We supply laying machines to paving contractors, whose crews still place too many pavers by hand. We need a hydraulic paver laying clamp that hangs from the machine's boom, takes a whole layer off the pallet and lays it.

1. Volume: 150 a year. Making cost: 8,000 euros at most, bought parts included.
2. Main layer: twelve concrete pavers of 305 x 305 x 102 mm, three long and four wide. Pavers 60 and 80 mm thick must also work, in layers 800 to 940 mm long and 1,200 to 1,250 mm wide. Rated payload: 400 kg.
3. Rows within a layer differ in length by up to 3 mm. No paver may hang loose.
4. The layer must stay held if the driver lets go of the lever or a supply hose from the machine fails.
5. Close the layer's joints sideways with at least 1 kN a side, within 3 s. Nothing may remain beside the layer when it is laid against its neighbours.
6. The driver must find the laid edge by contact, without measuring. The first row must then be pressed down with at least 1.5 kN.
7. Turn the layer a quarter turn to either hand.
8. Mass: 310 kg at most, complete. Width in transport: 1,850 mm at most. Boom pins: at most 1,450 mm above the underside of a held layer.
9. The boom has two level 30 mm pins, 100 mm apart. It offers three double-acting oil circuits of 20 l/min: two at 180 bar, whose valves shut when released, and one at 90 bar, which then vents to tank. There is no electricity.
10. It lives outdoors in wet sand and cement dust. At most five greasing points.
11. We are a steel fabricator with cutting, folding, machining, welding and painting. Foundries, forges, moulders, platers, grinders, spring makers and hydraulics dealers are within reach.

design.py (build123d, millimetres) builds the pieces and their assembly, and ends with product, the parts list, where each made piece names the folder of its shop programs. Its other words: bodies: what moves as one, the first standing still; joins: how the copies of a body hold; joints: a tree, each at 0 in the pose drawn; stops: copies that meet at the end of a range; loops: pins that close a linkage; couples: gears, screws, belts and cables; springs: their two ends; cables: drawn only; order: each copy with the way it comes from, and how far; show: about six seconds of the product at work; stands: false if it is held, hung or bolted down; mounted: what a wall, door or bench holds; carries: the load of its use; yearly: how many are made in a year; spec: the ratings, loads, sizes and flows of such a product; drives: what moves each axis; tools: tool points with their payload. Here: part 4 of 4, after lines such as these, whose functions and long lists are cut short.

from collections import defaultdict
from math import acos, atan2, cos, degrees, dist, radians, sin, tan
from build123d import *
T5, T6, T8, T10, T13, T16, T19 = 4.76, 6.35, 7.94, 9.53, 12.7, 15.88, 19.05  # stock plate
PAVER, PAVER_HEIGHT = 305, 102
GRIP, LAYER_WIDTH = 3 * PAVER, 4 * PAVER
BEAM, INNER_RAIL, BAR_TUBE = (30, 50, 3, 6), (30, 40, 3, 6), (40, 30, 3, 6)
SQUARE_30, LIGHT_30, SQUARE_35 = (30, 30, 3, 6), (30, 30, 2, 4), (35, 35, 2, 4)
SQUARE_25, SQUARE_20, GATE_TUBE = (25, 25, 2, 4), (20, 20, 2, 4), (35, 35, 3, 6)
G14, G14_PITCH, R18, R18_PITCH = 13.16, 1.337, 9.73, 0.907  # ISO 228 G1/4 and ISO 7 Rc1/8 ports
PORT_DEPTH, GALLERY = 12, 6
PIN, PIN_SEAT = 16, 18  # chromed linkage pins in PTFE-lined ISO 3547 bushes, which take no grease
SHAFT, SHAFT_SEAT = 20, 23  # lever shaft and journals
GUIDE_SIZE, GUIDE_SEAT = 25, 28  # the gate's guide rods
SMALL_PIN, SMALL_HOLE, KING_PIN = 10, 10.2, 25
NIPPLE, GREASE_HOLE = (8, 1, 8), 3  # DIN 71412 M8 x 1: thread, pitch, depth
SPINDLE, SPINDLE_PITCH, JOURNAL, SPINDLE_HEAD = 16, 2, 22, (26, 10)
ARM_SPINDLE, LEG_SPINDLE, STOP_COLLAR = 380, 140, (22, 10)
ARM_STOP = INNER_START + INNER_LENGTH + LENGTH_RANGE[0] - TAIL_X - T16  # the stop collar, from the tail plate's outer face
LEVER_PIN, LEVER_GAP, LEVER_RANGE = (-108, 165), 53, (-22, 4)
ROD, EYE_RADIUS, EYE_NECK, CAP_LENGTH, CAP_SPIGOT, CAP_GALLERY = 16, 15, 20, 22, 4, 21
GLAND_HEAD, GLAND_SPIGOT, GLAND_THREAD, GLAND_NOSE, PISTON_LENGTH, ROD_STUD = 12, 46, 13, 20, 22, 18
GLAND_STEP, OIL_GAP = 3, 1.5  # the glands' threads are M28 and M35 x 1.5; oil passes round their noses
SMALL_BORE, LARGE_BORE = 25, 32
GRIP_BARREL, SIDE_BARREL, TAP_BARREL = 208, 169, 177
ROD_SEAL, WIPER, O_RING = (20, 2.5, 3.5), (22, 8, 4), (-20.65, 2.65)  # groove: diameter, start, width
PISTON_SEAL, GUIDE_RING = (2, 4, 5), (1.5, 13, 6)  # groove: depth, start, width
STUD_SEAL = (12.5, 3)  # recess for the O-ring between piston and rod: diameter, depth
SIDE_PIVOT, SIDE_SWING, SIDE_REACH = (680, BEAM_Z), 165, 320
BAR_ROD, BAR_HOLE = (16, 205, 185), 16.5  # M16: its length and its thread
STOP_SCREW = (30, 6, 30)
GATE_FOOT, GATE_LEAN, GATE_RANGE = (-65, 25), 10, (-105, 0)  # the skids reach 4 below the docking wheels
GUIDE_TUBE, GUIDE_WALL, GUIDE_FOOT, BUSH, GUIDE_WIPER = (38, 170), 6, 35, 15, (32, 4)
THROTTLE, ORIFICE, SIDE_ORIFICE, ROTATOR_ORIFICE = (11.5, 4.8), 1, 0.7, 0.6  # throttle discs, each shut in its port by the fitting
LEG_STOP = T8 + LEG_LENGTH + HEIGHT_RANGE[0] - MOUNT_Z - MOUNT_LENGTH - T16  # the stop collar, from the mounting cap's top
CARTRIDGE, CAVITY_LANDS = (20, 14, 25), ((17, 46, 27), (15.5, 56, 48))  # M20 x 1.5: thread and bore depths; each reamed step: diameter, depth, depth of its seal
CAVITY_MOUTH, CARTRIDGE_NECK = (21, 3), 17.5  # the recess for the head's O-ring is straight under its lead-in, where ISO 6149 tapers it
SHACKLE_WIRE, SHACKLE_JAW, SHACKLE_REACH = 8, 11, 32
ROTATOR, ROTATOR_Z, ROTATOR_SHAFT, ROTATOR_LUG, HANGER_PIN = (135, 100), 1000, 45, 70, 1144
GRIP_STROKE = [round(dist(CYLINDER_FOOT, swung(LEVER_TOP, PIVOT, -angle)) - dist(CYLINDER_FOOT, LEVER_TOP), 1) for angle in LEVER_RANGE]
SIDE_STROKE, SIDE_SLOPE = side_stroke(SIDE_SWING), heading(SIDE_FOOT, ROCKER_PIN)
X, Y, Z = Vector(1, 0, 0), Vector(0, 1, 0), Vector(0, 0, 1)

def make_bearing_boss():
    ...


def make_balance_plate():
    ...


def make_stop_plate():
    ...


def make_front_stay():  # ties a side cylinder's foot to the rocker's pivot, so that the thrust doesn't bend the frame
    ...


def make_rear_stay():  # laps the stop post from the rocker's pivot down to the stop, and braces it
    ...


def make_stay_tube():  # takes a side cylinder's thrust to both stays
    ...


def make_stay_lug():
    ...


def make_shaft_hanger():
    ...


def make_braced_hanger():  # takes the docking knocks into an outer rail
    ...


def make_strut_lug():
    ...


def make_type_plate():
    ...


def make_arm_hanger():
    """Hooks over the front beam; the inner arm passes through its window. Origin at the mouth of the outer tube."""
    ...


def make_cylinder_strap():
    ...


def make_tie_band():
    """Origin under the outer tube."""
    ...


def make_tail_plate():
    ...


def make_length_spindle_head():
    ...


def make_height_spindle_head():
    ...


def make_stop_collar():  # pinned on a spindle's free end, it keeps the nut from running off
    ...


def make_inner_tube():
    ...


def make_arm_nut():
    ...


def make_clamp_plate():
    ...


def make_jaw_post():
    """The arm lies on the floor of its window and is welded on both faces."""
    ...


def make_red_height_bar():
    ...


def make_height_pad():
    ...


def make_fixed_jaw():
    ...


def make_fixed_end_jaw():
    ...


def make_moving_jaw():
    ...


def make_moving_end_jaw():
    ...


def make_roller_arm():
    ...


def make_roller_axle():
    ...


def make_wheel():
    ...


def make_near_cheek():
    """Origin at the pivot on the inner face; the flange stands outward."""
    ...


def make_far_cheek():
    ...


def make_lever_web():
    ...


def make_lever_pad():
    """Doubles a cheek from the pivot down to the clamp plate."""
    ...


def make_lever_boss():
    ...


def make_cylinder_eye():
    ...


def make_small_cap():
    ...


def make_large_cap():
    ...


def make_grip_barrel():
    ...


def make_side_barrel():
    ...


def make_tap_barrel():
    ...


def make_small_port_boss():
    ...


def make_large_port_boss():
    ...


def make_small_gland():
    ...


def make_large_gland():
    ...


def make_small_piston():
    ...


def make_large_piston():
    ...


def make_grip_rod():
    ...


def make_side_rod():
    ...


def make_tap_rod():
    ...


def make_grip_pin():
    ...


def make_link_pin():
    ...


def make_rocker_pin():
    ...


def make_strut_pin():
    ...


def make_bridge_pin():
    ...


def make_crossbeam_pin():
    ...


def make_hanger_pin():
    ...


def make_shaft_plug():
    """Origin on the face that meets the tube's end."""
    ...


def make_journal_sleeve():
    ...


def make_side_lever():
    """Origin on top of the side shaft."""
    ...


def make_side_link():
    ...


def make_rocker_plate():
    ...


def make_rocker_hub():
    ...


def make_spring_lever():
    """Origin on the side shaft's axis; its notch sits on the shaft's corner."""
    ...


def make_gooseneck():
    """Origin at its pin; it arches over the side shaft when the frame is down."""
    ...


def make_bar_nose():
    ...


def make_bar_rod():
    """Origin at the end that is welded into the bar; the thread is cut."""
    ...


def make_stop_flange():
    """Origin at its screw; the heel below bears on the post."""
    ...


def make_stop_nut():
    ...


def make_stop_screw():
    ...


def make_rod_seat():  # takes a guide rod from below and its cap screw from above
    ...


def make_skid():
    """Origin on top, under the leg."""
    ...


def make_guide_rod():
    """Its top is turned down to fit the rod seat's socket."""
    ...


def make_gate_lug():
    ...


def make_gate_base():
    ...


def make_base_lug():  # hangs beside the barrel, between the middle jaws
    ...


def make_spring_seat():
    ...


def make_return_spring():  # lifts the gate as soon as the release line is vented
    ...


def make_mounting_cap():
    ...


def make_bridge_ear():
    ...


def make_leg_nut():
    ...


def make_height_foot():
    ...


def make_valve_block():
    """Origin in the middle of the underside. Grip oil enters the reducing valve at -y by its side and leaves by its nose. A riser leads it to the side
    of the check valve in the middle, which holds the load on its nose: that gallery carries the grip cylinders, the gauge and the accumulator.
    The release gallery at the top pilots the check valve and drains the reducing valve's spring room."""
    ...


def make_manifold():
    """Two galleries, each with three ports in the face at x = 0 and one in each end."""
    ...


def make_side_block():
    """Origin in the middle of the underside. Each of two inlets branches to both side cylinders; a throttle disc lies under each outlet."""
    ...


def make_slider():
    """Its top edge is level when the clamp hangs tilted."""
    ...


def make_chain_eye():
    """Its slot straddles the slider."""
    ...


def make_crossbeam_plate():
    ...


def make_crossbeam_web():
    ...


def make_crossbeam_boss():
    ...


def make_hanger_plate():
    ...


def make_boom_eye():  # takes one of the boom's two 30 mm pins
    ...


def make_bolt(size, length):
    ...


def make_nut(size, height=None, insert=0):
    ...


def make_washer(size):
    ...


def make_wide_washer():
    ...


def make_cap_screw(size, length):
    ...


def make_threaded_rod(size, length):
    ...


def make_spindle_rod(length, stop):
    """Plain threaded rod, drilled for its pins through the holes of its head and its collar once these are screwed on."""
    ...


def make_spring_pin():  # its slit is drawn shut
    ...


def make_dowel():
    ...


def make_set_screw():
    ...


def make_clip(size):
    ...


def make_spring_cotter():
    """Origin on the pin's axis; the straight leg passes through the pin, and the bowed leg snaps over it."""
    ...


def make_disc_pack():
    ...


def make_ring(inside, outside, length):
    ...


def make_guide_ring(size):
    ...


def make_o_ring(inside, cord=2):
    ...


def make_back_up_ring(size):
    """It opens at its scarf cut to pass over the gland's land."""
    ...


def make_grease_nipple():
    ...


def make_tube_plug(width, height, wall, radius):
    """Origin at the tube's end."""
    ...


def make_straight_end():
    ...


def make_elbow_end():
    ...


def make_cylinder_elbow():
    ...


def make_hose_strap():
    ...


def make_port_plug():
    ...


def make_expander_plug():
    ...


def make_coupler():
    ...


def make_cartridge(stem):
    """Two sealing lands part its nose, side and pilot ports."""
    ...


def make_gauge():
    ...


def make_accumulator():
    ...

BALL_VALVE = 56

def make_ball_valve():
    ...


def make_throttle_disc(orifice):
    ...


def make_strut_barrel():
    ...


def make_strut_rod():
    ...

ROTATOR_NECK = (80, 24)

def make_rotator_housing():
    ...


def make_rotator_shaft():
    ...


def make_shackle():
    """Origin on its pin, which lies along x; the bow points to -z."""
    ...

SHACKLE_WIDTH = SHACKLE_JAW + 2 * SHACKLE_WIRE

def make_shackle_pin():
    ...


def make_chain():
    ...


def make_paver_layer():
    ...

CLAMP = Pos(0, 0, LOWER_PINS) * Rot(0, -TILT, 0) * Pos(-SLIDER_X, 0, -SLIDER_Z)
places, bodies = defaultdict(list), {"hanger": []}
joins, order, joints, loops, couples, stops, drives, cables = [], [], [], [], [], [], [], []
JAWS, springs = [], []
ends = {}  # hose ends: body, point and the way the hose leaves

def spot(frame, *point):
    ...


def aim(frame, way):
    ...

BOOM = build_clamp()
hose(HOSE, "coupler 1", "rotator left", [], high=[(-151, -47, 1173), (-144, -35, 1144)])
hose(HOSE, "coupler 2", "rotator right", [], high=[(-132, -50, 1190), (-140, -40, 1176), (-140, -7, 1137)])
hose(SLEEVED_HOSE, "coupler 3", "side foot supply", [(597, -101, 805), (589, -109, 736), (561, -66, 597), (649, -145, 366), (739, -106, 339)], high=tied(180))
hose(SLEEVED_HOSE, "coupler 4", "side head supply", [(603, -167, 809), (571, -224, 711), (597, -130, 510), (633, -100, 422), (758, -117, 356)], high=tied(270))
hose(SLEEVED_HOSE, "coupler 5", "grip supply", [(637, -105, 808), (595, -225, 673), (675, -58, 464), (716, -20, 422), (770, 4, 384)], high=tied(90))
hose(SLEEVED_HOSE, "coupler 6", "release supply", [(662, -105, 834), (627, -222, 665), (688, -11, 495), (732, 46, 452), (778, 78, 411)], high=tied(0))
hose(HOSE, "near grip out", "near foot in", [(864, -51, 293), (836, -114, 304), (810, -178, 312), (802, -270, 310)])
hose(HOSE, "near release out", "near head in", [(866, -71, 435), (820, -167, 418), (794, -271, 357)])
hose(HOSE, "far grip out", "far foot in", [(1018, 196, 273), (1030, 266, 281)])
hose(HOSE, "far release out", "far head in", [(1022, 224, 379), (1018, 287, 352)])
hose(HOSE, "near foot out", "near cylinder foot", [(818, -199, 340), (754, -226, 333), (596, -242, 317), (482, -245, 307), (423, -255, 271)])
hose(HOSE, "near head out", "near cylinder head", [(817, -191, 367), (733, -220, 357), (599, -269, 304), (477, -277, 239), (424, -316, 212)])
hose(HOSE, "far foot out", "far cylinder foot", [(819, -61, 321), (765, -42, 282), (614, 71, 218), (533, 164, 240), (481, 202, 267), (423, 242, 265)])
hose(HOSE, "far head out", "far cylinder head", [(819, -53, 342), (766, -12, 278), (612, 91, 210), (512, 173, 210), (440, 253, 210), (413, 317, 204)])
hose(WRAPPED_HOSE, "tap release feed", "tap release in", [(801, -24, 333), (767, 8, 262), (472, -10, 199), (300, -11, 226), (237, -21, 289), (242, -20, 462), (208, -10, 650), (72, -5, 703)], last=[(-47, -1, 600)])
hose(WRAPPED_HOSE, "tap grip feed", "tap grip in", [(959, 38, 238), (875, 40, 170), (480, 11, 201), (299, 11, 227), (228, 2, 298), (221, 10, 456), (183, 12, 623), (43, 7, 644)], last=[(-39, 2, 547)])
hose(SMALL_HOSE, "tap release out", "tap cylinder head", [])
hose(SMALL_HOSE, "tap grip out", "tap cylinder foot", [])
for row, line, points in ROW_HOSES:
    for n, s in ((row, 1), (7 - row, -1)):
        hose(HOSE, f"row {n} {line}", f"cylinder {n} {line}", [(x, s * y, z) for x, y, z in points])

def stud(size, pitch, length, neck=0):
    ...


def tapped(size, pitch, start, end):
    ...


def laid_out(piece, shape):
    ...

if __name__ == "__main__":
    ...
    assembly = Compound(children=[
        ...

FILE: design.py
        *laid_out("Guide rod", make_guide_rod()),  # Guide rod
        *laid_out("Balance plate", make_balance_plate()),  # Balance plate
        *laid_out("Lever web", make_lever_web()),  # Lever web
        *laid_out("Lever pad", make_lever_pad()),  # Lever pad
        *laid_out("Roller arm", make_roller_arm()),  # Roller arm
        *laid_out("Stop plate", make_stop_plate()),  # Stop plate
        *laid_out("Gate base", make_gate_base()),  # Gate base
        *laid_out("Height foot", make_height_foot()),  # Height foot
        *laid_out("Crossbeam web", make_crossbeam_web()),  # Crossbeam web
        *laid_out("Bridge ear", make_bridge_ear()),  # Bridge ear
        *laid_out("Slider", make_slider()),  # Slider
        *laid_out("Chain eye", make_chain_eye()),  # Chain eye
        *laid_out("Bar nose", make_bar_nose()),  # Bar nose
        *laid_out("Fixed jaw", make_fixed_jaw()),  # Fixed jaw
        *laid_out("Moving jaw", make_moving_jaw()),  # Moving jaw
        *laid_out("Fixed end jaw", make_fixed_end_jaw()),  # Fixed end jaw
        *laid_out("Moving end jaw", make_moving_end_jaw()),  # Moving end jaw
        *laid_out("Shaft hanger", make_shaft_hanger()),  # Shaft hanger
        *laid_out("Braced hanger", make_braced_hanger()),  # Braced hanger
        *laid_out("Type plate", make_type_plate()),  # Type plate
        *laid_out("Front stay", make_front_stay()),  # Front stay
        *laid_out("Rear stay", make_rear_stay()),  # Rear stay
        *laid_out("Stay tube", make_stay_tube()),  # Stay tube
        *laid_out("Stay lug", make_stay_lug()),  # Stay lug
        *laid_out("Cylinder strap", make_cylinder_strap()),  # Cylinder strap
        *laid_out("Side lever", make_side_lever()),  # Side lever
        *laid_out("Rocker plate", make_rocker_plate()),  # Rocker plate
        *laid_out("Gate lug", make_gate_lug()),  # Gate lug
        *laid_out("Base lug", make_base_lug()),  # Base lug
        *laid_out("Cylinder eye", make_cylinder_eye()),  # Cylinder eye
        *laid_out("Strut lug", make_strut_lug()),  # Strut lug
        *laid_out("Spring lever", make_spring_lever()),  # Spring lever
        *laid_out("Side link", make_side_link()),  # Side link
        *laid_out("Crossbeam plate", make_crossbeam_plate()),  # Crossbeam plate
        *laid_out("Hanger plate", make_hanger_plate()),  # Hanger plate
        *laid_out("Arm nut", make_arm_nut()),  # Arm nut
        *laid_out("Leg nut", make_leg_nut()),  # Leg nut
        *laid_out("Clamp plate", make_clamp_plate()),  # Clamp plate
        *laid_out("Stop flange", make_stop_flange()),  # Stop flange
        *laid_out("Stop nut", make_stop_nut()),  # Stop nut
        *laid_out("Tail plate", make_tail_plate()),  # Tail plate
        *laid_out("Mounting cap", make_mounting_cap()),  # Mounting cap
        *laid_out("Gooseneck", make_gooseneck()),  # Gooseneck
        *laid_out("Arm hanger", make_arm_hanger()),  # Arm hanger
        *laid_out("Tie band", make_tie_band()),  # Tie band
        *laid_out("Near cheek", make_near_cheek()),  # Near cheek
        *laid_out("Far cheek", make_far_cheek()),  # Far cheek
        *laid_out("Skid", make_skid()),  # Skid
        *laid_out("Bar rod", make_bar_rod()),  # Bar rod
        *laid_out("Bearing boss", make_bearing_boss()),  # Bearing boss
        *laid_out("Lever boss", make_lever_boss()),  # Lever boss
        *laid_out("Rocker hub", make_rocker_hub()),  # Rocker hub
        *laid_out("Crossbeam boss", make_crossbeam_boss()),  # Crossbeam boss
        *laid_out("Journal sleeve", make_journal_sleeve()),  # Journal sleeve
        *laid_out("Boom eye", make_boom_eye()),  # Boom eye
        *laid_out("Grip pin", make_grip_pin()),  # Grip pin
        *laid_out("Link pin", make_link_pin()),  # Link pin
        *laid_out("Rocker pin", make_rocker_pin()),  # Rocker pin
        *laid_out("Strut pin", make_strut_pin()),  # Strut pin
        *laid_out("Bridge pin", make_bridge_pin()),  # Bridge pin
        *laid_out("Crossbeam pin", make_crossbeam_pin()),  # Crossbeam pin
        *laid_out("Hanger pin", make_hanger_pin()),  # Hanger pin
        *laid_out("Rod seat", make_rod_seat()),  # Rod seat
        *laid_out("Spring seat", make_spring_seat()),  # Spring seat
        *laid_out("Return spring", make_return_spring()),  # Return spring
        *laid_out("Shaft plug", make_shaft_plug()),  # Shaft plug
        *laid_out("Roller axle", make_roller_axle()),  # Roller axle
        *laid_out("Wheel", make_wheel()),  # Wheel
        *laid_out("Height spindle head", make_height_spindle_head()),  # Height spindle head
        *laid_out("Length spindle head", make_length_spindle_head()),  # Length spindle head
        *laid_out("Stop collar", make_stop_collar()),  # Stop collar
        *laid_out("Stop screw", make_stop_screw()),  # Stop screw
        *laid_out("Small cap", make_small_cap()),  # Small cap
        *laid_out("Small gland", make_small_gland()),  # Small gland
        *laid_out("Small piston", make_small_piston()),  # Small piston
        *laid_out("Large cap", make_large_cap()),  # Large cap
        *laid_out("Large gland", make_large_gland()),  # Large gland
        *laid_out("Large piston", make_large_piston()),  # Large piston
        *laid_out("Grip barrel", make_grip_barrel()),  # Grip barrel
        *laid_out("Grip rod", make_grip_rod()),  # Grip rod
        *laid_out("Side barrel", make_side_barrel()),  # Side barrel
        *laid_out("Side rod", make_side_rod()),  # Side rod
        *laid_out("Tap barrel", make_tap_barrel()),  # Tap barrel
        *laid_out("Tap rod", make_tap_rod()),  # Tap rod
        *laid_out("Small port boss", make_small_port_boss()),  # Small port boss
        *laid_out("Large port boss", make_large_port_boss()),  # Large port boss
        *laid_out("Valve block", make_valve_block()),  # Valve block
        *laid_out("Manifold", make_manifold()),  # Manifold
        *laid_out("Side block", make_side_block()),  # Side block
        *laid_out("Jaw post", make_jaw_post()),  # Jaw post
        *laid_out("Red jaw post", make_jaw_post()),  # Red jaw post
        *laid_out("Red inner tube", make_inner_tube()),  # Red inner tube
        *laid_out("Red arm nut", make_arm_nut()),  # Red arm nut
        *laid_out("Red height bar", make_red_height_bar()),  # Red height bar
        *laid_out("Red height pad", make_height_pad()),  # Red height pad
        *laid_out("Bolt M8x25", make_bolt(8, 25)),  # Bolt M8x25
        *laid_out("Bolt M8x60", make_bolt(8, 60)),  # Bolt M8x60
        *laid_out("Bolt M8x110", make_bolt(8, 110)),  # Bolt M8x110
        *laid_out("Bolt M10x20", make_bolt(10, 20)),  # Bolt M10x20
        *laid_out("Bolt M10x35", make_bolt(10, 35)),  # Bolt M10x35
        *laid_out("Bolt M10x50", make_bolt(10, 50)),  # Bolt M10x50
        *laid_out("Bolt M10x70", make_bolt(10, 70)),  # Bolt M10x70
        *laid_out("Bolt M12x65", make_bolt(12, 65)),  # Bolt M12x65
        *laid_out("Lock nut M8", make_nut(8, insert=2.4)),  # Lock nut M8
        *laid_out("Lock nut M10", make_nut(10, insert=3)),  # Lock nut M10
        *laid_out("Lock nut M12", make_nut(12, insert=3.6)),  # Lock nut M12
        *laid_out("Nut M16", make_nut(16)),  # Nut M16
        *laid_out("Thin nut M16", make_nut(16, 8)),  # Thin nut M16
        *laid_out("Thin nut M12", make_nut(12, 6)),  # Thin nut M12
        *laid_out("Cap screw M8x25", make_cap_screw(8, 25)),  # Cap screw M8x25
        *laid_out("Cap screw M10x30", make_cap_screw(10, 30)),  # Cap screw M10x30
        *laid_out("Cap screw M12x16", make_cap_screw(12, 16)),  # Cap screw M12x16
        *laid_out("Cap screw M12x35", make_cap_screw(12, 35)),  # Cap screw M12x35
        *laid_out("Washer M12", make_washer(12)),  # Washer M12
        *laid_out("Wide washer", make_wide_washer()),  # Wide washer
        *laid_out("Set screw", make_set_screw()),  # Set screw
        *laid_out("Tie rod", make_threaded_rod(10, 1090)),  # Tie rod
        *laid_out("Spindle rod 380", make_spindle_rod(ARM_SPINDLE, ARM_STOP)),  # Spindle rod 380
        *laid_out("Spindle rod 140", make_spindle_rod(LEG_SPINDLE, LEG_STOP)),  # Spindle rod 140
        *laid_out("Clip 12", make_clip(PIN)),  # Clip 12
        *laid_out("Clip 8", make_clip(SMALL_PIN)),  # Clip 8
        *laid_out("Spring cotter", make_spring_cotter()),  # Spring cotter
        *laid_out("Dowel", make_dowel()),  # Dowel
        *laid_out("Spring pin", make_spring_pin()),  # Spring pin
        *laid_out("Grease nipple", make_grease_nipple()),  # Grease nipple
        *laid_out("Disc spring pack", make_disc_pack()),  # Disc spring pack
        *laid_out("Bush 16x15", make_ring(PIN, PIN_SEAT + 0.06, 15)),  # Bush 16x15
        *laid_out("Bush 20x15", make_ring(SHAFT, SHAFT_SEAT + 0.06, 15)),  # Bush 20x15
        *laid_out("Bush 25x15", make_ring(GUIDE_SIZE, GUIDE_SEAT + 0.06, 15)),  # Bush 25x15
        *laid_out("Bush 20x30", make_ring(SHAFT, SHAFT_SEAT + 0.06, 30)),  # Bush 20x30
        *laid_out("Rod seal", make_ring(ROD - 0.7, ROD_SEAL[0], ROD_SEAL[2] - 0.5)),  # Rod seal
        *laid_out("Wiper", make_ring(ROD - 0.7, WIPER[0] + 0.1, WIPER[2])),  # Wiper
        *laid_out("Guide wiper", make_ring(GUIDE_SIZE - 0.7, GUIDE_WIPER[0] + 0.1, GUIDE_WIPER[1])),  # Guide wiper
        *laid_out("Small O-ring", make_o_ring(SMALL_BORE - 3.5)),  # Small O-ring
        *laid_out("Stud O-ring", make_o_ring(9)),  # Stud O-ring
        *laid_out("Small piston seal", make_ring(SMALL_BORE - 2 * PISTON_SEAL[0], SMALL_BORE + 0.7, PISTON_SEAL[2] - 0.5)),  # Small piston seal
        *laid_out("Small guide ring", make_guide_ring(SMALL_BORE)),  # Small guide ring
        *laid_out("Large O-ring", make_o_ring(LARGE_BORE - 3.5)),  # Large O-ring
        *laid_out("Small back-up ring", make_back_up_ring(SMALL_BORE)),  # Small back-up ring
        *laid_out("Large back-up ring", make_back_up_ring(LARGE_BORE)),  # Large back-up ring
        *laid_out("Large piston seal", make_ring(LARGE_BORE - 2 * PISTON_SEAL[0], LARGE_BORE + 0.7, PISTON_SEAL[2] - 0.5)),  # Large piston seal
        *laid_out("Large guide ring", make_guide_ring(LARGE_BORE)),  # Large guide ring
        *laid_out("Beam plug", make_tube_plug(*BEAM)),  # Beam plug
        *laid_out("Tube plug", make_tube_plug(*SQUARE_30)),  # Tube plug
        *laid_out("Bar plug", make_tube_plug(*BAR_TUBE)),  # Bar plug
        *laid_out("Gate plug", make_tube_plug(*GATE_TUBE)),  # Gate plug
        *laid_out("Hose end", make_straight_end()),  # Hose end
        *laid_out("Hose elbow", make_elbow_end()),  # Hose elbow
        *laid_out("Cylinder elbow", make_cylinder_elbow()),  # Cylinder elbow
        *laid_out("Hose strap", make_hose_strap()),  # Hose strap
        *laid_out("Port plug", make_port_plug()),  # Port plug
        *laid_out("Expander plug", make_expander_plug()),  # Expander plug
        *laid_out("Quick coupler", make_coupler()),  # Quick coupler
        *laid_out("Reducing valve", make_cartridge(26)),  # Reducing valve

        *laid_out("Check valve", make_cartridge(4)),  # Check valve
        *laid_out("Cartridge O-ring", make_o_ring(17.3, 2.2)),  # Cartridge O-ring
        *laid_out("Pressure gauge", make_gauge()),  # Pressure gauge
        *laid_out("Accumulator", make_accumulator()),  # Accumulator
        *laid_out("Ball valve", make_ball_valve()),  # Ball valve
        *laid_out("Throttle disc", make_throttle_disc(ORIFICE)),  # Throttle disc
        *laid_out("Side throttle disc", make_throttle_disc(SIDE_ORIFICE)),  # Side throttle disc
        *laid_out("Rotator throttle disc", make_throttle_disc(ROTATOR_ORIFICE)),  # Rotator throttle disc
        *laid_out("Gas spring barrel", make_strut_barrel()),  # Gas spring barrel
        *laid_out("Gas spring rod", make_strut_rod()),  # Gas spring rod
        *laid_out("Rotator housing", make_rotator_housing()),  # Rotator housing
        *laid_out("Rotator shaft", make_rotator_shaft()),  # Rotator shaft
        *laid_out("Chain", make_chain()),  # Chain
        *laid_out("Shackle", make_shackle()),  # Shackle
        *laid_out("Shackle pin", make_shackle_pin()),  # Shackle pin
        *laid_out("Paver layer", make_paver_layer()),  # Paver layer
    ])

PIECES = {
    "Outer rail": {"folder": "outer_rail", "material": "structural steel S355", "finish": "black paint"},
    "Tower post": {"folder": "tower_post", "material": "structural steel S355", "finish": "black paint"},
    "Upper beam": {"folder": "upper_beam", "material": "structural steel S355", "finish": "black paint"},
    "Upper tie": {"folder": "upper_tie", "material": "structural steel S355", "finish": "black paint"},
    "Outrigger": {"folder": "outrigger", "material": "structural steel S355", "finish": "black paint"},
    "Rear post": {"folder": "rear_post", "material": "structural steel S355", "finish": "black paint"},
    "Outer tube": {"folder": "outer_tube", "material": "structural steel S355", "finish": "black paint"},
    "Inner tube": {"folder": "inner_tube", "material": "structural steel S355", "finish": "#ecd52a paint"},
    "Height bar": {"folder": "height_bar", "material": "structural steel S355", "finish": "#ecd52a paint"},
    "Side shaft": {"folder": "side_shaft", "material": "structural steel S355", "finish": "black paint"},
    "Mast bar": {"folder": "mast_bar", "material": "structural steel S355", "finish": "#ecd52a paint"},
    "Mounting tube": {"folder": "mounting_tube", "material": "structural steel S355", "finish": "#ecd52a paint"},
    "Bridge tube": {"folder": "bridge_tube", "material": "structural steel S355", "finish": "#ecd52a paint"},
    "Height leg": {"folder": "height_leg", "material": "structural steel S355", "finish": "black paint"},
    "Rear stop": {"folder": "rear_stop", "material": "structural steel S355", "finish": "#dc3a22 paint"},
    "Band spacer": {"folder": "band_spacer", "material": "mild steel S235", "finish": "black paint"},
    "Front sleeve": {"folder": "front_sleeve", "material": "mild steel S235", "finish": "black paint"},
    "Rear sleeve": {"folder": "rear_sleeve", "material": "mild steel S235", "finish": "black paint"},
    "Carrier sleeve": {"folder": "carrier_sleeve", "material": "mild steel S235", "finish": "black paint"},
    "Stop block": {"folder": "stop_block", "material": "mild steel S235", "finish": "#dc3a22 paint"},
    "Tie spacer": {"folder": "tie_spacer", "material": "mild steel S235", "finish": "black paint"},
    "Shaft spacer": {"folder": "shaft_spacer", "material": "mild steel S235", "finish": "black paint"},
    "Foot spacer": {"folder": "foot_spacer", "material": "mild steel S235", "finish": "zinc steel"},
    "Head spacer": {"folder": "head_spacer", "material": "mild steel S235", "finish": "zinc steel"},
    "Stirrup spacer": {"folder": "stirrup_spacer", "material": "mild steel S235", "finish": "zinc steel"},
    "Stirrup": {"folder": "stirrup", "material": "structural steel S355", "finish": "#ecd52a paint"},
    "Hose guide": {"folder": "hose_guide", "material": "mild steel S235", "finish": "black paint"},
    "Stop tube": {"folder": "stop_tube", "material": "mild steel S235", "finish": "blackened steel"},
    "Height pad": {"folder": "height_pad", "material": "mild steel S235", "finish": "#ecd52a paint"},
    "Nut bar": {"folder": "nut_bar", "material": "structural steel S355", "finish": "zinc steel"},
    "Jaw lip": {"folder": "jaw_lip", "material": "structural steel S355", "finish": "black paint"},
    "End jaw lip": {"folder": "end_jaw_lip", "material": "structural steel S355", "finish": "black paint"},
    "Handle socket": {"folder": "handle_socket", "material": "structural steel S355", "finish": "black paint"},
    "Fixed stem": {"folder": "fixed_stem", "material": "structural steel S355", "finish": "black paint"},
    "Side arm": {"folder": "side_arm", "material": "structural steel S355", "finish": "black paint"},
    "Stop arm": {"folder": "stop_arm", "material": "structural steel S355", "finish": "#ecd52a paint"},
    "Gate leg": {"folder": "gate_leg", "material": "structural steel S355", "finish": "#ecd52a paint"},
    "Mast post": {"folder": "mast_post", "material": "structural steel S355", "finish": "#ecd52a paint"},
    "Front beam": {"folder": "front_beam", "material": "structural steel S355", "finish": "black paint"},
    "Rear beam": {"folder": "rear_beam", "material": "structural steel S355", "finish": "black paint"},
    "Inner rail": {"folder": "inner_rail", "material": "structural steel S355", "finish": "black paint"},
    "Carrier": {"folder": "carrier", "material": "structural steel S355", "finish": "black paint"},
    "Gate beam": {"folder": "gate_beam", "material": "structural steel S355", "finish": "#ecd52a paint"},
    "Stop post": {"folder": "stop_post", "material": "structural steel S355", "finish": "black paint"},
    "Side bar": {"folder": "side_bar", "material": "structural steel S355", "finish": "black paint"},
    "Tie flat": {"folder": "tie_flat", "material": "structural steel S355", "finish": "black paint"},
    "Clamp bar": {"folder": "clamp_bar", "material": "structural steel S355", "finish": "black paint"},
    "Roller plate": {"folder": "roller_plate", "material": "structural steel S355", "finish": "black paint"},
    "Moving stem": {"folder": "moving_stem", "material": "structural steel S355", "finish": "black paint"},
    "Red clamp": {"folder": "red_clamp", "material": "structural steel S355", "finish": "#dc3a22 paint"},
    "Pivot block": {"folder": "pivot_block", "material": "structural steel S355", "finish": "black paint"},
    "Coupling bar": {"folder": "coupling_bar", "material": "mild steel S235", "finish": "black paint"},
    "Tap block": {"folder": "tap_block", "material": "mild steel S235", "finish": "#ecd52a paint"},
    "Guide tube": {"folder": "guide_tube", "material": "structural steel S355", "finish": "#ecd52a paint"},
    "Lever shaft": {"folder": "lever_shaft", "material": "steel C45", "finish": "chrome"},
    "Guide rod": {"folder": "guide_rod", "material": "steel C45", "finish": "chrome"},
    "Balance plate": {"folder": "balance_plate", "material": "structural steel S355", "finish": "black paint"},
    "Lever web": {"folder": "lever_web", "material": "structural steel S355", "finish": "black paint"},
    "Lever pad": {"folder": "lever_pad", "material": "structural steel S355", "finish": "black paint"},
    "Roller arm": {"folder": "roller_arm", "material": "structural steel S355", "finish": "black paint"},
    "Stop plate": {"folder": "stop_plate", "material": "structural steel S355", "finish": "black paint"},
    "Gate base": {"folder": "gate_base", "material": "structural steel S355", "finish": "#ecd52a paint"},
    "Height foot": {"folder": "height_foot", "material": "structural steel S355", "finish": "black paint"},
    "Crossbeam web": {"folder": "crossbeam_web", "material": "structural steel S355", "finish": "black paint"},
    "Bridge ear": {"folder": "bridge_ear", "material": "structural steel S355", "finish": "#ecd52a paint"},
    "Slider": {"folder": "slider", "material": "structural steel S355", "finish": "black paint"},
    "Chain eye": {"folder": "chain_eye", "material": "structural steel S355", "finish": "black paint"},
    "Bar nose": {"folder": "bar_nose", "material": "structural steel S355", "finish": "black paint"},
    "Fixed jaw": {"folder": "fixed_jaw", "material": "wear steel 450 HB", "finish": "steel"},
    "Moving jaw": {"folder": "moving_jaw", "material": "wear steel 450 HB", "finish": "steel"},
    "Fixed end jaw": {"folder": "fixed_end_jaw", "material": "wear steel 450 HB", "finish": "steel"},
    "Moving end jaw": {"folder": "moving_end_jaw", "material": "wear steel 450 HB", "finish": "steel"},
    "Shaft hanger": {"folder": "shaft_hanger", "material": "structural steel S355", "finish": "black paint"},
    "Braced hanger": {"folder": "braced_hanger", "material": "structural steel S355", "finish": "black paint"},
    "Type plate": {"folder": "type_plate", "material": "aluminium 5052-H32", "finish": "black paint"},
    "Front stay": {"folder": "front_stay", "material": "structural steel S355", "finish": "black paint"},
    "Rear stay": {"folder": "rear_stay", "material": "structural steel S355", "finish": "black paint"},
    "Stay tube": {"folder": "stay_tube", "material": "structural steel S355", "finish": "black paint"},
    "Stay lug": {"folder": "stay_lug", "material": "structural steel S355", "finish": "black paint"},
    "Cylinder strap": {"folder": "cylinder_strap", "material": "structural steel S355", "finish": "black paint"},
    "Side lever": {"folder": "side_lever", "material": "structural steel S355", "finish": "black paint"},
    "Rocker plate": {"folder": "rocker_plate", "material": "structural steel S355", "finish": "black paint"},
    "Gate lug": {"folder": "gate_lug", "material": "structural steel S355", "finish": "#ecd52a paint"},
    "Base lug": {"folder": "base_lug", "material": "structural steel S355", "finish": "#ecd52a paint"},
    "Cylinder eye": {"folder": "cylinder_eye", "material": "structural steel S355", "finish": "black paint"},
    "Strut lug": {"folder": "strut_lug", "material": "structural steel S355", "finish": "black paint"},
    "Spring lever": {"folder": "spring_lever", "material": "structural steel S355", "finish": "black paint"},
    "Side link": {"folder": "side_link", "material": "structural steel S355", "finish": "black paint"},
    "Crossbeam plate": {"folder": "crossbeam_plate", "material": "structural steel S355", "finish": "black paint"},
    "Hanger plate": {"folder": "hanger_plate", "material": "structural steel S355", "finish": "black paint"},
    "Arm nut": {"folder": "arm_nut", "material": "structural steel S355", "finish": "#ecd52a paint"},
    "Leg nut": {"folder": "leg_nut", "material": "structural steel S355", "finish": "black paint"},
    "Clamp plate": {"folder": "clamp_plate", "material": "structural steel S355", "finish": "black paint"},
    "Stop flange": {"folder": "stop_flange", "material": "structural steel S355", "finish": "#ecd52a paint"},
    "Stop nut": {"folder": "stop_nut", "material": "structural steel S355", "finish": "#ecd52a paint", "threads": [tapped(12, 1.75, [0, 0, -T13 / 2], [0, 0, T13 / 2])]},
    "Tail plate": {"folder": "tail_plate", "material": "structural steel S355", "finish": "black paint"},
    "Mounting cap": {"folder": "mounting_cap", "material": "structural steel S355", "finish": "#ecd52a paint"},
    "Gooseneck": {"folder": "gooseneck", "material": "structural steel S355", "finish": "black paint"},
    "Arm hanger": {"folder": "arm_hanger", "material": "mild steel S235", "finish": "black paint"},
    "Tie band": {"folder": "tie_band", "material": "mild steel S235", "finish": "black paint"},
    "Near cheek": {"folder": "near_cheek", "material": "structural steel S355", "finish": "black paint"},
    "Far cheek": {"folder": "far_cheek", "material": "structural steel S355", "finish": "black paint"},
    "Skid": {"folder": "skid", "material": "structural steel S355", "finish": "#ecd52a paint"},
    "Bar rod": {"folder": "bar_rod", "material": "structural steel S355", "finish": "zinc steel", "threads": [{"male": True, "d": 16, "pitch": 2, "from": [0, 0, BAR_ROD[1] - BAR_ROD[2]], "to": [0, 0, BAR_ROD[1]]}]},
    "Bearing boss": {"folder": "bearing_boss", "material": "structural steel S355", "finish": "black paint"},
    "Lever boss": {"folder": "lever_boss", "material": "structural steel S355", "finish": "black paint"},
    "Rocker hub": {"folder": "rocker_hub", "material": "structural steel S355", "finish": "black paint"},
    "Crossbeam boss": {"folder": "crossbeam_boss", "material": "structural steel S355", "finish": "black paint"},
    "Journal sleeve": {"folder": "journal_sleeve", "material": "steel C45", "finish": "chrome"},
    "Boom eye": {"folder": "boom_eye", "material": "structural steel S355", "finish": "black paint"},
    "Grip pin": {"folder": "grip_pin", "material": "alloy steel 42CrMo4", "finish": "chrome"},
    "Link pin": {"folder": "link_pin", "material": "alloy steel 42CrMo4", "finish": "chrome"},
    "Rocker pin": {"folder": "rocker_pin", "material": "alloy steel 42CrMo4", "finish": "chrome"},
    "Strut pin": {"folder": "strut_pin", "material": "steel C45", "finish": "zinc steel"},
    "Bridge pin": {"folder": "bridge_pin", "material": "steel C45", "finish": "zinc steel"},
    "Crossbeam pin": {"folder": "crossbeam_pin", "material": "alloy steel 42CrMo4", "finish": "blackened steel"},
    "Hanger pin": {"folder": "hanger_pin", "material": "alloy steel 42CrMo4", "finish": "blackened steel"},
    "Rod seat": {"folder": "rod_seat", "material": "structural steel S355", "finish": "#ecd52a paint"},
    "Spring seat": {"folder": "spring_seat", "material": "structural steel S355", "finish": "#ecd52a paint"},
    "Return spring": {"folder": "return_spring", "material": "spring steel", "finish": "black paint"},
    "Shaft plug": {"folder": "shaft_plug", "material": "structural steel S355", "finish": "black paint"},
    "Roller axle": {"folder": "roller_axle", "material": "structural steel S355", "finish": "black paint"},
    "Wheel": {"folder": "wheel", "material": "acetal (POM)", "finish": "#eadfd0 plastic"},
    "Height spindle head": {"folder": "height_spindle_head", "material": "steel C45", "finish": "zinc steel"},
    "Length spindle head": {"folder": "length_spindle_head", "material": "steel C45", "finish": "zinc steel"},
    "Stop collar": {"folder": "stop_collar", "material": "free-cutting steel 11SMnPb30", "finish": "zinc steel", "threads": [tapped(SPINDLE, SPINDLE_PITCH, [0, 0, 0], [0, 0, STOP_COLLAR[1]])]},
    "Stop screw": {"folder": "stop_screw", "material": "steel C45", "finish": "zinc steel", "threads": [{"male": True, "d": 12, "pitch": 1.75, "from": [0, 0, -3], "to": [0, 0, -STOP_SCREW[2]]}]},
    "Small cap": {"folder": "small_cap", "material": "structural steel S355", "finish": "black paint"},
    "Small gland": {"folder": "small_gland", "material": "cast iron", "finish": "black paint", "threads": [{"male": True, "d": SMALL_BORE + GLAND_STEP, "pitch": 1.5, "from": [0, 0, -3], "to": [0, 0, -GLAND_THREAD]}]},
    "Small piston": {"folder": "small_piston", "material": "free-cutting steel 11SMnPb30", "finish": "steel", "threads": [tapped(12, 1.75, [0, 0, 0], [0, 0, PISTON_LENGTH - STUD_SEAL[1]])]},
    "Large cap": {"folder": "large_cap", "material": "structural steel S355", "finish": "black paint"},
    "Large gland": {"folder": "large_gland", "material": "cast iron", "finish": "black paint", "threads": [{"male": True, "d": LARGE_BORE + GLAND_STEP, "pitch": 1.5, "from": [0, 0, -3], "to": [0, 0, -GLAND_THREAD]}]},
    "Large piston": {"folder": "large_piston", "material": "free-cutting steel 11SMnPb30", "finish": "steel", "threads": [tapped(12, 1.75, [0, 0, 0], [0, 0, PISTON_LENGTH - STUD_SEAL[1]])]},
    "Grip barrel": {"folder": "grip_barrel", "material": "structural steel S355", "finish": "black paint", "threads": [tapped(SMALL_BORE + GLAND_STEP, 1.5, [0, 0, GRIP_BARREL], [0, 0, GRIP_BARREL - GLAND_THREAD - 0.5])]},
    "Grip rod": {"folder": "grip_rod", "material": "steel C45", "finish": "chrome", "threads": [{"male": True, "d": 12, "pitch": 1.75, "from": [0, 0, -3], "to": [0, 0, -ROD_STUD]}]},
    "Side barrel": {"folder": "side_barrel", "material": "structural steel S355", "finish": "black paint", "threads": [tapped(LARGE_BORE + GLAND_STEP, 1.5, [0, 0, SIDE_BARREL], [0, 0, SIDE_BARREL - GLAND_THREAD - 0.5])]},
    "Side rod": {"folder": "side_rod", "material": "steel C45", "finish": "chrome", "threads": [{"male": True, "d": 12, "pitch": 1.75, "from": [0, 0, -3], "to": [0, 0, -ROD_STUD]}]},
    "Tap barrel": {"folder": "tap_barrel", "material": "structural steel S355", "finish": "black paint", "threads": [tapped(SMALL_BORE + GLAND_STEP, 1.5, [0, 0, TAP_BARREL], [0, 0, TAP_BARREL - GLAND_THREAD - 0.5])]},
    "Tap rod": {"folder": "tap_rod", "material": "steel C45", "finish": "chrome", "threads": [{"male": True, "d": 12, "pitch": 1.75, "from": [0, 0, -3], "to": [0, 0, -ROD_STUD]}]},
    "Small port boss": {"folder": "small_port_boss", "material": "structural steel S355", "finish": "black paint"},
    "Large port boss": {"folder": "large_port_boss", "material": "structural steel S355", "finish": "black paint"},
    "Valve block": {"folder": "valve_block", "material": "free-cutting steel 11SMnPb30", "finish": "black paint"},
    "Manifold": {"folder": "manifold", "material": "free-cutting steel 11SMnPb30", "finish": "black paint"},
    "Side block": {"folder": "side_block", "material": "free-cutting steel 11SMnPb30", "finish": "black paint"},
    "Jaw post": {"folder": "jaw_post", "material": "structural steel S355", "finish": "#ecd52a paint"},
    "Red jaw post": {"folder": "jaw_post", "material": "structural steel S355", "finish": "#dc3a22 paint"},
    "Red inner tube": {"folder": "inner_tube", "material": "structural steel S355", "finish": "#dc3a22 paint"},
    "Red arm nut": {"folder": "arm_nut", "material": "structural steel S355", "finish": "#dc3a22 paint"},
    "Red height bar": {"folder": "red_height_bar", "material": "structural steel S355", "finish": "#dc3a22 paint"},
    "Red height pad": {"folder": "height_pad", "material": "mild steel S235", "finish": "#dc3a22 paint"},
    "Bolt M8x25": {"bought": "ISO4017 M8x25", "finish": "zinc steel"},
    "Bolt M8x60": {"bought": "ISO4017 M8x60", "finish": "zinc steel"},
    "Bolt M8x110": {"bought": "ISO4017 M8x110", "finish": "zinc steel"},
    "Bolt M10x20": {"bought": "ISO4017 M10x20", "finish": "zinc steel"},
    "Bolt M10x35": {"bought": "ISO4017 M10x35", "finish": "zinc steel"},
    "Bolt M10x50": {"bought": "ISO4017 M10x50", "finish": "zinc steel"},
    "Bolt M10x70": {"bought": "ISO4017 M10x70", "finish": "zinc steel"},
    "Bolt M12x65": {"bought": "ISO4017 M12x65", "finish": "zinc steel"},
    "Lock nut M8": {"bought": "ISO7040 M8", "finish": "zinc steel"},
    "Lock nut M10": {"bought": "ISO7040 M10", "finish": "zinc steel"},
    "Lock nut M12": {"bought": "ISO7040 M12", "finish": "zinc steel"},
    "Nut M16": {"bought": "ISO4032 M16", "finish": "zinc steel"},
    "Thin nut M16": {"bought": "ISO4035 M16", "finish": "zinc steel"},
    "Thin nut M12": {"bought": "ISO4035 M12", "finish": "zinc steel"},
    "Cap screw M8x25": {"bought": "ISO4762 M8x25", "finish": "zinc steel"},
    "Cap screw M10x30": {"bought": "ISO4762 M10x30", "finish": "zinc steel"},
    "Cap screw M12x16": {"bought": "ISO4762 M12x16", "finish": "zinc steel"},
    "Cap screw M12x35": {"bought": "ISO4762 M12x35", "finish": "zinc steel"},
    "Washer M12": {"bought": "ISO7089 M12", "finish": "zinc steel"},
    "Wide washer": {"bought": "wide washer ISO 7093 M10", "finish": "zinc steel", "material": "steel", "grams": 12},
    "Set screw": {"bought": "ISO4026 M6x10", "finish": "zinc steel"},
    "Tie rod": {"bought": "ROD M10x1090", "finish": "zinc steel"},
    "Spindle rod 380": {"bought": "ROD M16x380", "finish": "zinc steel"},
    "Spindle rod 140": {"bought": "ROD M16x140", "finish": "zinc steel"},
    "Clip 12": {"bought": "DIN6799 12", "finish": "zinc steel"},
    "Clip 8": {"bought": "DIN6799 8", "finish": "zinc steel"},
    "Spring cotter": {"bought": "spring cotter (R-clip) DIN 11024 5", "finish": "zinc steel", "material": "spring steel", "grams": 30},
    "Dowel": {"bought": "ISO2338 4x12", "finish": "zinc steel"},
    "Spring pin": {"bought": "slotted spring pin ISO 8752 4 x 20", "finish": "zinc steel", "material": "spring steel", "grams": 1.2},
    "Grease nipple": {"bought": "grease nipple DIN 71412 A M8x1", "finish": "zinc steel", "material": "steel", "grams": 4, "threads": [stud(*NIPPLE[:2], 5.5)]},
    "Disc spring pack": {"bought": "six nested disc springs DIN 2093 28 x 10.2 x 1.5", "finish": "zinc steel", "material": "spring steel", "grams": 38},
    "Bush 16x15": {"bought": "maintenance-free PTFE-lined wrapped bronze bush ISO 3547 16 x 18 x 15", "finish": "bronze", "material": "phosphor bronze", "grams": 7},
    "Bush 20x15": {"bought": "maintenance-free PTFE-lined wrapped bronze bush ISO 3547 20 x 23 x 15", "finish": "bronze", "material": "phosphor bronze", "grams": 13},
    "Bush 25x15": {"bought": "maintenance-free PTFE-lined wrapped bronze bush ISO 3547 25 x 28 x 15", "finish": "bronze", "material": "phosphor bronze", "grams": 16},
    "Bush 20x30": {"bought": "maintenance-free PTFE-lined wrapped bronze bush ISO 3547 20 x 23 x 30", "finish": "bronze", "material": "phosphor bronze", "grams": 26},
    "Rod seal": {"bought": "polyurethane rod seal 16 x 20 x 3", "finish": "blue rubber", "material": "TPU", "grams": 1},
    "Wiper": {"bought": "metal-cased polyurethane wiper 16 x 22 x 4", "finish": "blue rubber", "material": "TPU", "grams": 1},
    "Guide wiper": {"bought": "metal-cased polyurethane wiper 25 x 32 x 4", "finish": "blue rubber", "material": "TPU", "grams": 3},
    "Small O-ring": {"bought": "ORING 21.5x2", "material": "rubber NBR"},
    "Stud O-ring": {"bought": "ORING 9x2", "material": "rubber NBR"},
    "Small piston seal": {"bought": "polyurethane piston seal 25 x 21 x 4.5", "finish": "blue rubber", "material": "TPU", "grams": 1},
    "Small guide ring": {"bought": "split PTFE guide ring 25 x 5.6 x 1.5", "finish": "brown plastic", "material": "PTFE", "grams": 2, "flexible": True},
    "Large O-ring": {"bought": "ORING 28.5x2", "material": "rubber NBR"},
    "Small back-up ring": {"bought": "scarf-cut PTFE back-up ring 21.8 x 25 x 1.4", "finish": "white plastic", "material": "PTFE", "grams": 0.4, "flexible": True},
    "Large back-up ring": {"bought": "scarf-cut PTFE back-up ring 28.8 x 32 x 1.4", "finish": "white plastic", "material": "PTFE", "grams": 0.5, "flexible": True},
    "Large piston seal": {"bought": "polyurethane piston seal 32 x 28 x 4.5", "finish": "blue rubber", "material": "TPU", "grams": 1},
    "Large guide ring": {"bought": "split PTFE guide ring 32 x 5.6 x 1.5", "finish": "brown plastic", "material": "PTFE", "grams": 2, "flexible": True},
    "Beam plug": {"bought": "ribbed tube insert 50 x 30", "finish": "black plastic", "material": "LDPE", "grams": 6},
    "Tube plug": {"bought": "ribbed tube insert 30 x 30", "finish": "black plastic", "material": "LDPE", "grams": 6},
    "Bar plug": {"bought": "ribbed tube insert 40 x 30", "finish": "black plastic", "material": "LDPE", "grams": 6},
    "Gate plug": {"bought": "ribbed tube insert 35 x 35", "finish": "#ecd52a plastic", "material": "LDPE", "grams": 7},
    "Hose end": {"bought": "straight hose end DN6 with swivel nut, on a G1/4 adapter with face seal, 250 bar", "finish": "zinc steel", "material": "steel", "grams": 70, "threads": [stud(G14, G14_PITCH, 10)]},
    "Hose elbow": {"bought": "hose elbow DN6 with swivel nut, on a G1/4 adapter with face seal, 250 bar", "finish": "zinc steel", "material": "steel", "grams": 75, "threads": [stud(G14, G14_PITCH, 10)]},
    "Cylinder elbow": {"bought": "hose elbow DN6 with swivel nut, on an R1/8 adapter, 250 bar", "finish": "zinc steel", "material": "steel", "grams": 42, "threads": [stud(R18, R18_PITCH, 6.5)]},
    "Hose strap": {"bought": "webbing hose strap 8 mm, tied round the bundle", "finish": "black fabric", "material": "fabric", "grams": 3},
    "Port plug": {"bought": "screw plug G1/4 with face seal", "finish": "zinc steel", "material": "steel", "grams": 18, "threads": [stud(G14, G14_PITCH, 10)]},
    "Expander plug": {"bought": "expander sealing plug 9 mm, 350 bar", "finish": "zinc steel", "material": "steel", "grams": 4},
    "Quick coupler": {"bought": "quick coupler plug ISO 7241 G1/4 with face seal", "finish": "zinc steel", "material": "steel", "grams": 50, "threads": [stud(G14, G14_PITCH, 10)]},
    "Reducing valve": {"bought": "three-port pressure reducing cartridge M20x1.5 with reverse-flow check (inlet at the side, outlet at the nose), set to 65 bar", "finish": "zinc steel", "material": "steel", "grams": 150, "threads": [stud(CARTRIDGE[0], 1.5, CARTRIDGE[1] - 2, CAVITY_MOUTH[1])]},
    "Check valve": {"bought": "three-port pilot-operated check cartridge M20x1.5 (free flow from side to nose, load on the nose)", "finish": "zinc steel", "material": "steel", "grams": 110, "threads": [stud(CARTRIDGE[0], 1.5, CARTRIDGE[1] - 2, CAVITY_MOUTH[1])]},
    "Cartridge O-ring": {"bought": "ORING 17.3x2.2", "material": "rubber NBR"},
    "Pressure gauge": {"bought": "pressure gauge 50 mm, 160 bar, G1/4", "finish": "stainless steel", "material": "stainless steel 304", "grams": 160, "threads": [stud(G14, G14_PITCH, 10)]},
    "Accumulator": {"bought": "diaphragm accumulator 0.16 l, 250 bar, charged to 50 bar, G1/4 with face seal", "finish": "black paint", "material": "steel", "grams": 800, "threads": [stud(G14, G14_PITCH, 10)]},
    "Ball valve": {"bought": "ball valve G1/4, 315 bar", "finish": "zinc steel", "material": "steel", "grams": 260, "threads": [stud(G14, G14_PITCH, 10), tapped(G14, G14_PITCH, [0, 0, BALL_VALVE], [0, 0, BALL_VALVE - PORT_DEPTH])]},
    "Throttle disc": {"bought": "orifice disc 11.5 x 4.8, bore 1", "finish": "brass", "material": "brass C360", "grams": 4},
    "Side throttle disc": {"bought": "orifice disc 11.5 x 4.8, bore 0.7", "finish": "brass", "material": "brass C360", "grams": 4},
    "Rotator throttle disc": {"bought": "orifice disc 11.5 x 4.8, bore 0.6", "finish": "brass", "material": "brass C360", "grams": 4},
    "Gas spring barrel": {"bought": "gas traction spring 28/10, stroke 140, 400 N", "finish": "stainless steel", "material": "stainless steel 304", "grams": 520},
    "Gas spring rod": {"bought": "gas traction spring 28/10, stroke 140, 400 N", "finish": "chrome", "material": "steel", "grams": 125, "threads": [{"male": True, "d": 8, "pitch": 1.25, "from": [0, 0, 0], "to": [0, 0, 10]}]},
    "Rotator housing": {"bought": "hydraulic vane motor rotator, 1 t, 350 Nm at 180 bar", "finish": "black paint", "material": "ductile iron", "grams": 7500, "threads": [tapped(G14, G14_PITCH, [-ROTATOR_NECK[0] / 2, y, ROTATOR[1] + 13], [PORT_DEPTH - ROTATOR_NECK[0] / 2, y, ROTATOR[1] + 13]) for y in (-16, 16)]},
    "Rotator shaft": {"bought": "hydraulic vane motor rotator, 1 t, 350 Nm at 180 bar", "finish": "blackened steel", "material": "alloy steel 42CrMo4", "grams": 3000},
    "Chain": {"bought": "chain leg 6 x 18 grade 80, five links between two long end links, with two shackles", "finish": "zinc steel", "material": "steel", "grams": 145},
    "Shackle": {"bought": "chain leg 6 x 18 grade 80, five links between two long end links, with two shackles", "finish": "zinc steel", "material": "steel", "grams": 55, "threads": [tapped(SMALL_PIN, 1.5, [-SHACKLE_WIDTH / 2, 0, 0], [-SHACKLE_JAW / 2, 0, 0])]},
    "Shackle pin": {"bought": "shackle screw pin M10", "finish": "zinc steel", "material": "steel", "grams": 24, "threads": [{"male": True, "d": SMALL_PIN, "pitch": 1.5, "from": [0, 0, SHACKLE_WIRE - SHACKLE_WIDTH], "to": [0, 0, -SHACKLE_WIDTH]}]},
    "Paver layer": {"bought": "layer of twelve concrete pavers 305 x 305 x 102", "finish": "#9b9b99 paint", "material": "concrete", "grams": 261000, "prop": True},
}


def mouth(name):
    """A point just inside a hose end."""
    _, point, way = ends[name]
    return [round(p - 10 * w, 2) for p, w in zip(point, way)]


GRIPS = [f"grip {n}" for n in range(1, 7)]

product = {
    "name": "Hydraulic paver laying clamp",
    "yearly": 150,
    "pieces": PIECES,
    "bodies": bodies,
    "joins": joins,
    "joints": joints,
    "loops": loops,
    "couples": couples,
    "stops": stops,
    "springs": springs,
    "drives": drives,
    # Oil comes from the carrier's pump at 20 l/min, through three spring-centred valves. There is no wiring. The hoses are rated 250 bar.
    # Let go, the rotator's and the side frames' valves shut their ports, which have relief valves. The grip's valve vents both its lines
    # to the tank: the check valve stays shut and holds the jaws, and the springs lift the tap-down gate, with the jaws open or shut.
    #   couplers 1, 2, 180 bar: rotator, left and right, through a throttle disc in each of its ports
    #   couplers 3, 4, 180 bar: the side block, then foot and head of both side cylinders, each through a throttle disc of its own
    #   coupler 5, 90 bar: grip; reducing valve (65 bar) and check valve, then gauge, accumulator (36 cm3 in reserve down to 50 bar)
    #     and both manifolds to the six grip cylinders' feet; straight to the tap-down cylinder's foot
    #   coupler 6, 90 bar: release; opens the check valve, then both manifolds to the six grip cylinders' heads; by ball valve and throttle disc to the tap-down cylinder's head
    "cables": cables,
    "order": order,
    "tools": [{"on": "Outer tube-3", "at": spot(CLAMP, GRIP / 2, 0, -PAVER_HEIGHT / 2), "payload_kg": 400}],
    "show": [
        {"move": {"near side": SIDE_STROKE, "far side": SIDE_STROKE}, "seconds": 1.5},
        {"move": {"near side": 0, "far side": 0}, "seconds": 1.5},
        {"move": {"rotate": 45}, "seconds": 0.7},
        {"move": {"rotate": 0}, "seconds": 0.7},
        {"move": dict.fromkeys(GRIPS, GRIP_STROKE[0]), "seconds": 0.9},
        {"move": {"tap-down": GATE_RANGE[0], "pavers": 96}, "seconds": 0.5},
        {"move": {"tap-down": 0}, "seconds": 1.5},
    ],
    "stands": False,
    "mounted": BOOM,
    "carries": [{"on": JAWS, "newtons": 3900}],
    "spec": {
        "grams": 278000,
        "work": [
            {"drive": "grip 1", "by": "fluid", "out": "lever 1 swing", "travel": LEVER_RANGE[1] - LEVER_RANGE[0], "newtons": 400000, "rated": 3150},
            {"drive": "near side", "by": "fluid", "out": "near side swing", "travel": SIDE_SWING, "newtons": 150000, "rated": 14400},
        ],
        "loads": [
            {"in": "Grip barrel-1", "bar": 90},
            {"in": "Tap barrel-1", "bar": 152},
            {"in": "Side barrel-1", "bar": 240},
            {"on": "Moving jaw-1", "newtons": 4800, "way": aim(CLAMP, X)},
            {"on": "Fixed jaw-1", "newtons": 4800, "way": aim(CLAMP, -X)},
        ],
        "flows": [
            {"of": "hydraulic oil", "bar": 90, "in": mouth("near foot in"), "out": mouth("row 1 foot"), "bore": 4},
            {"of": "hydraulic oil", "bar": 180, "in": mouth("side foot supply"), "out": mouth("far foot out"), "bore": SIDE_ORIFICE},
        ],
    },
}
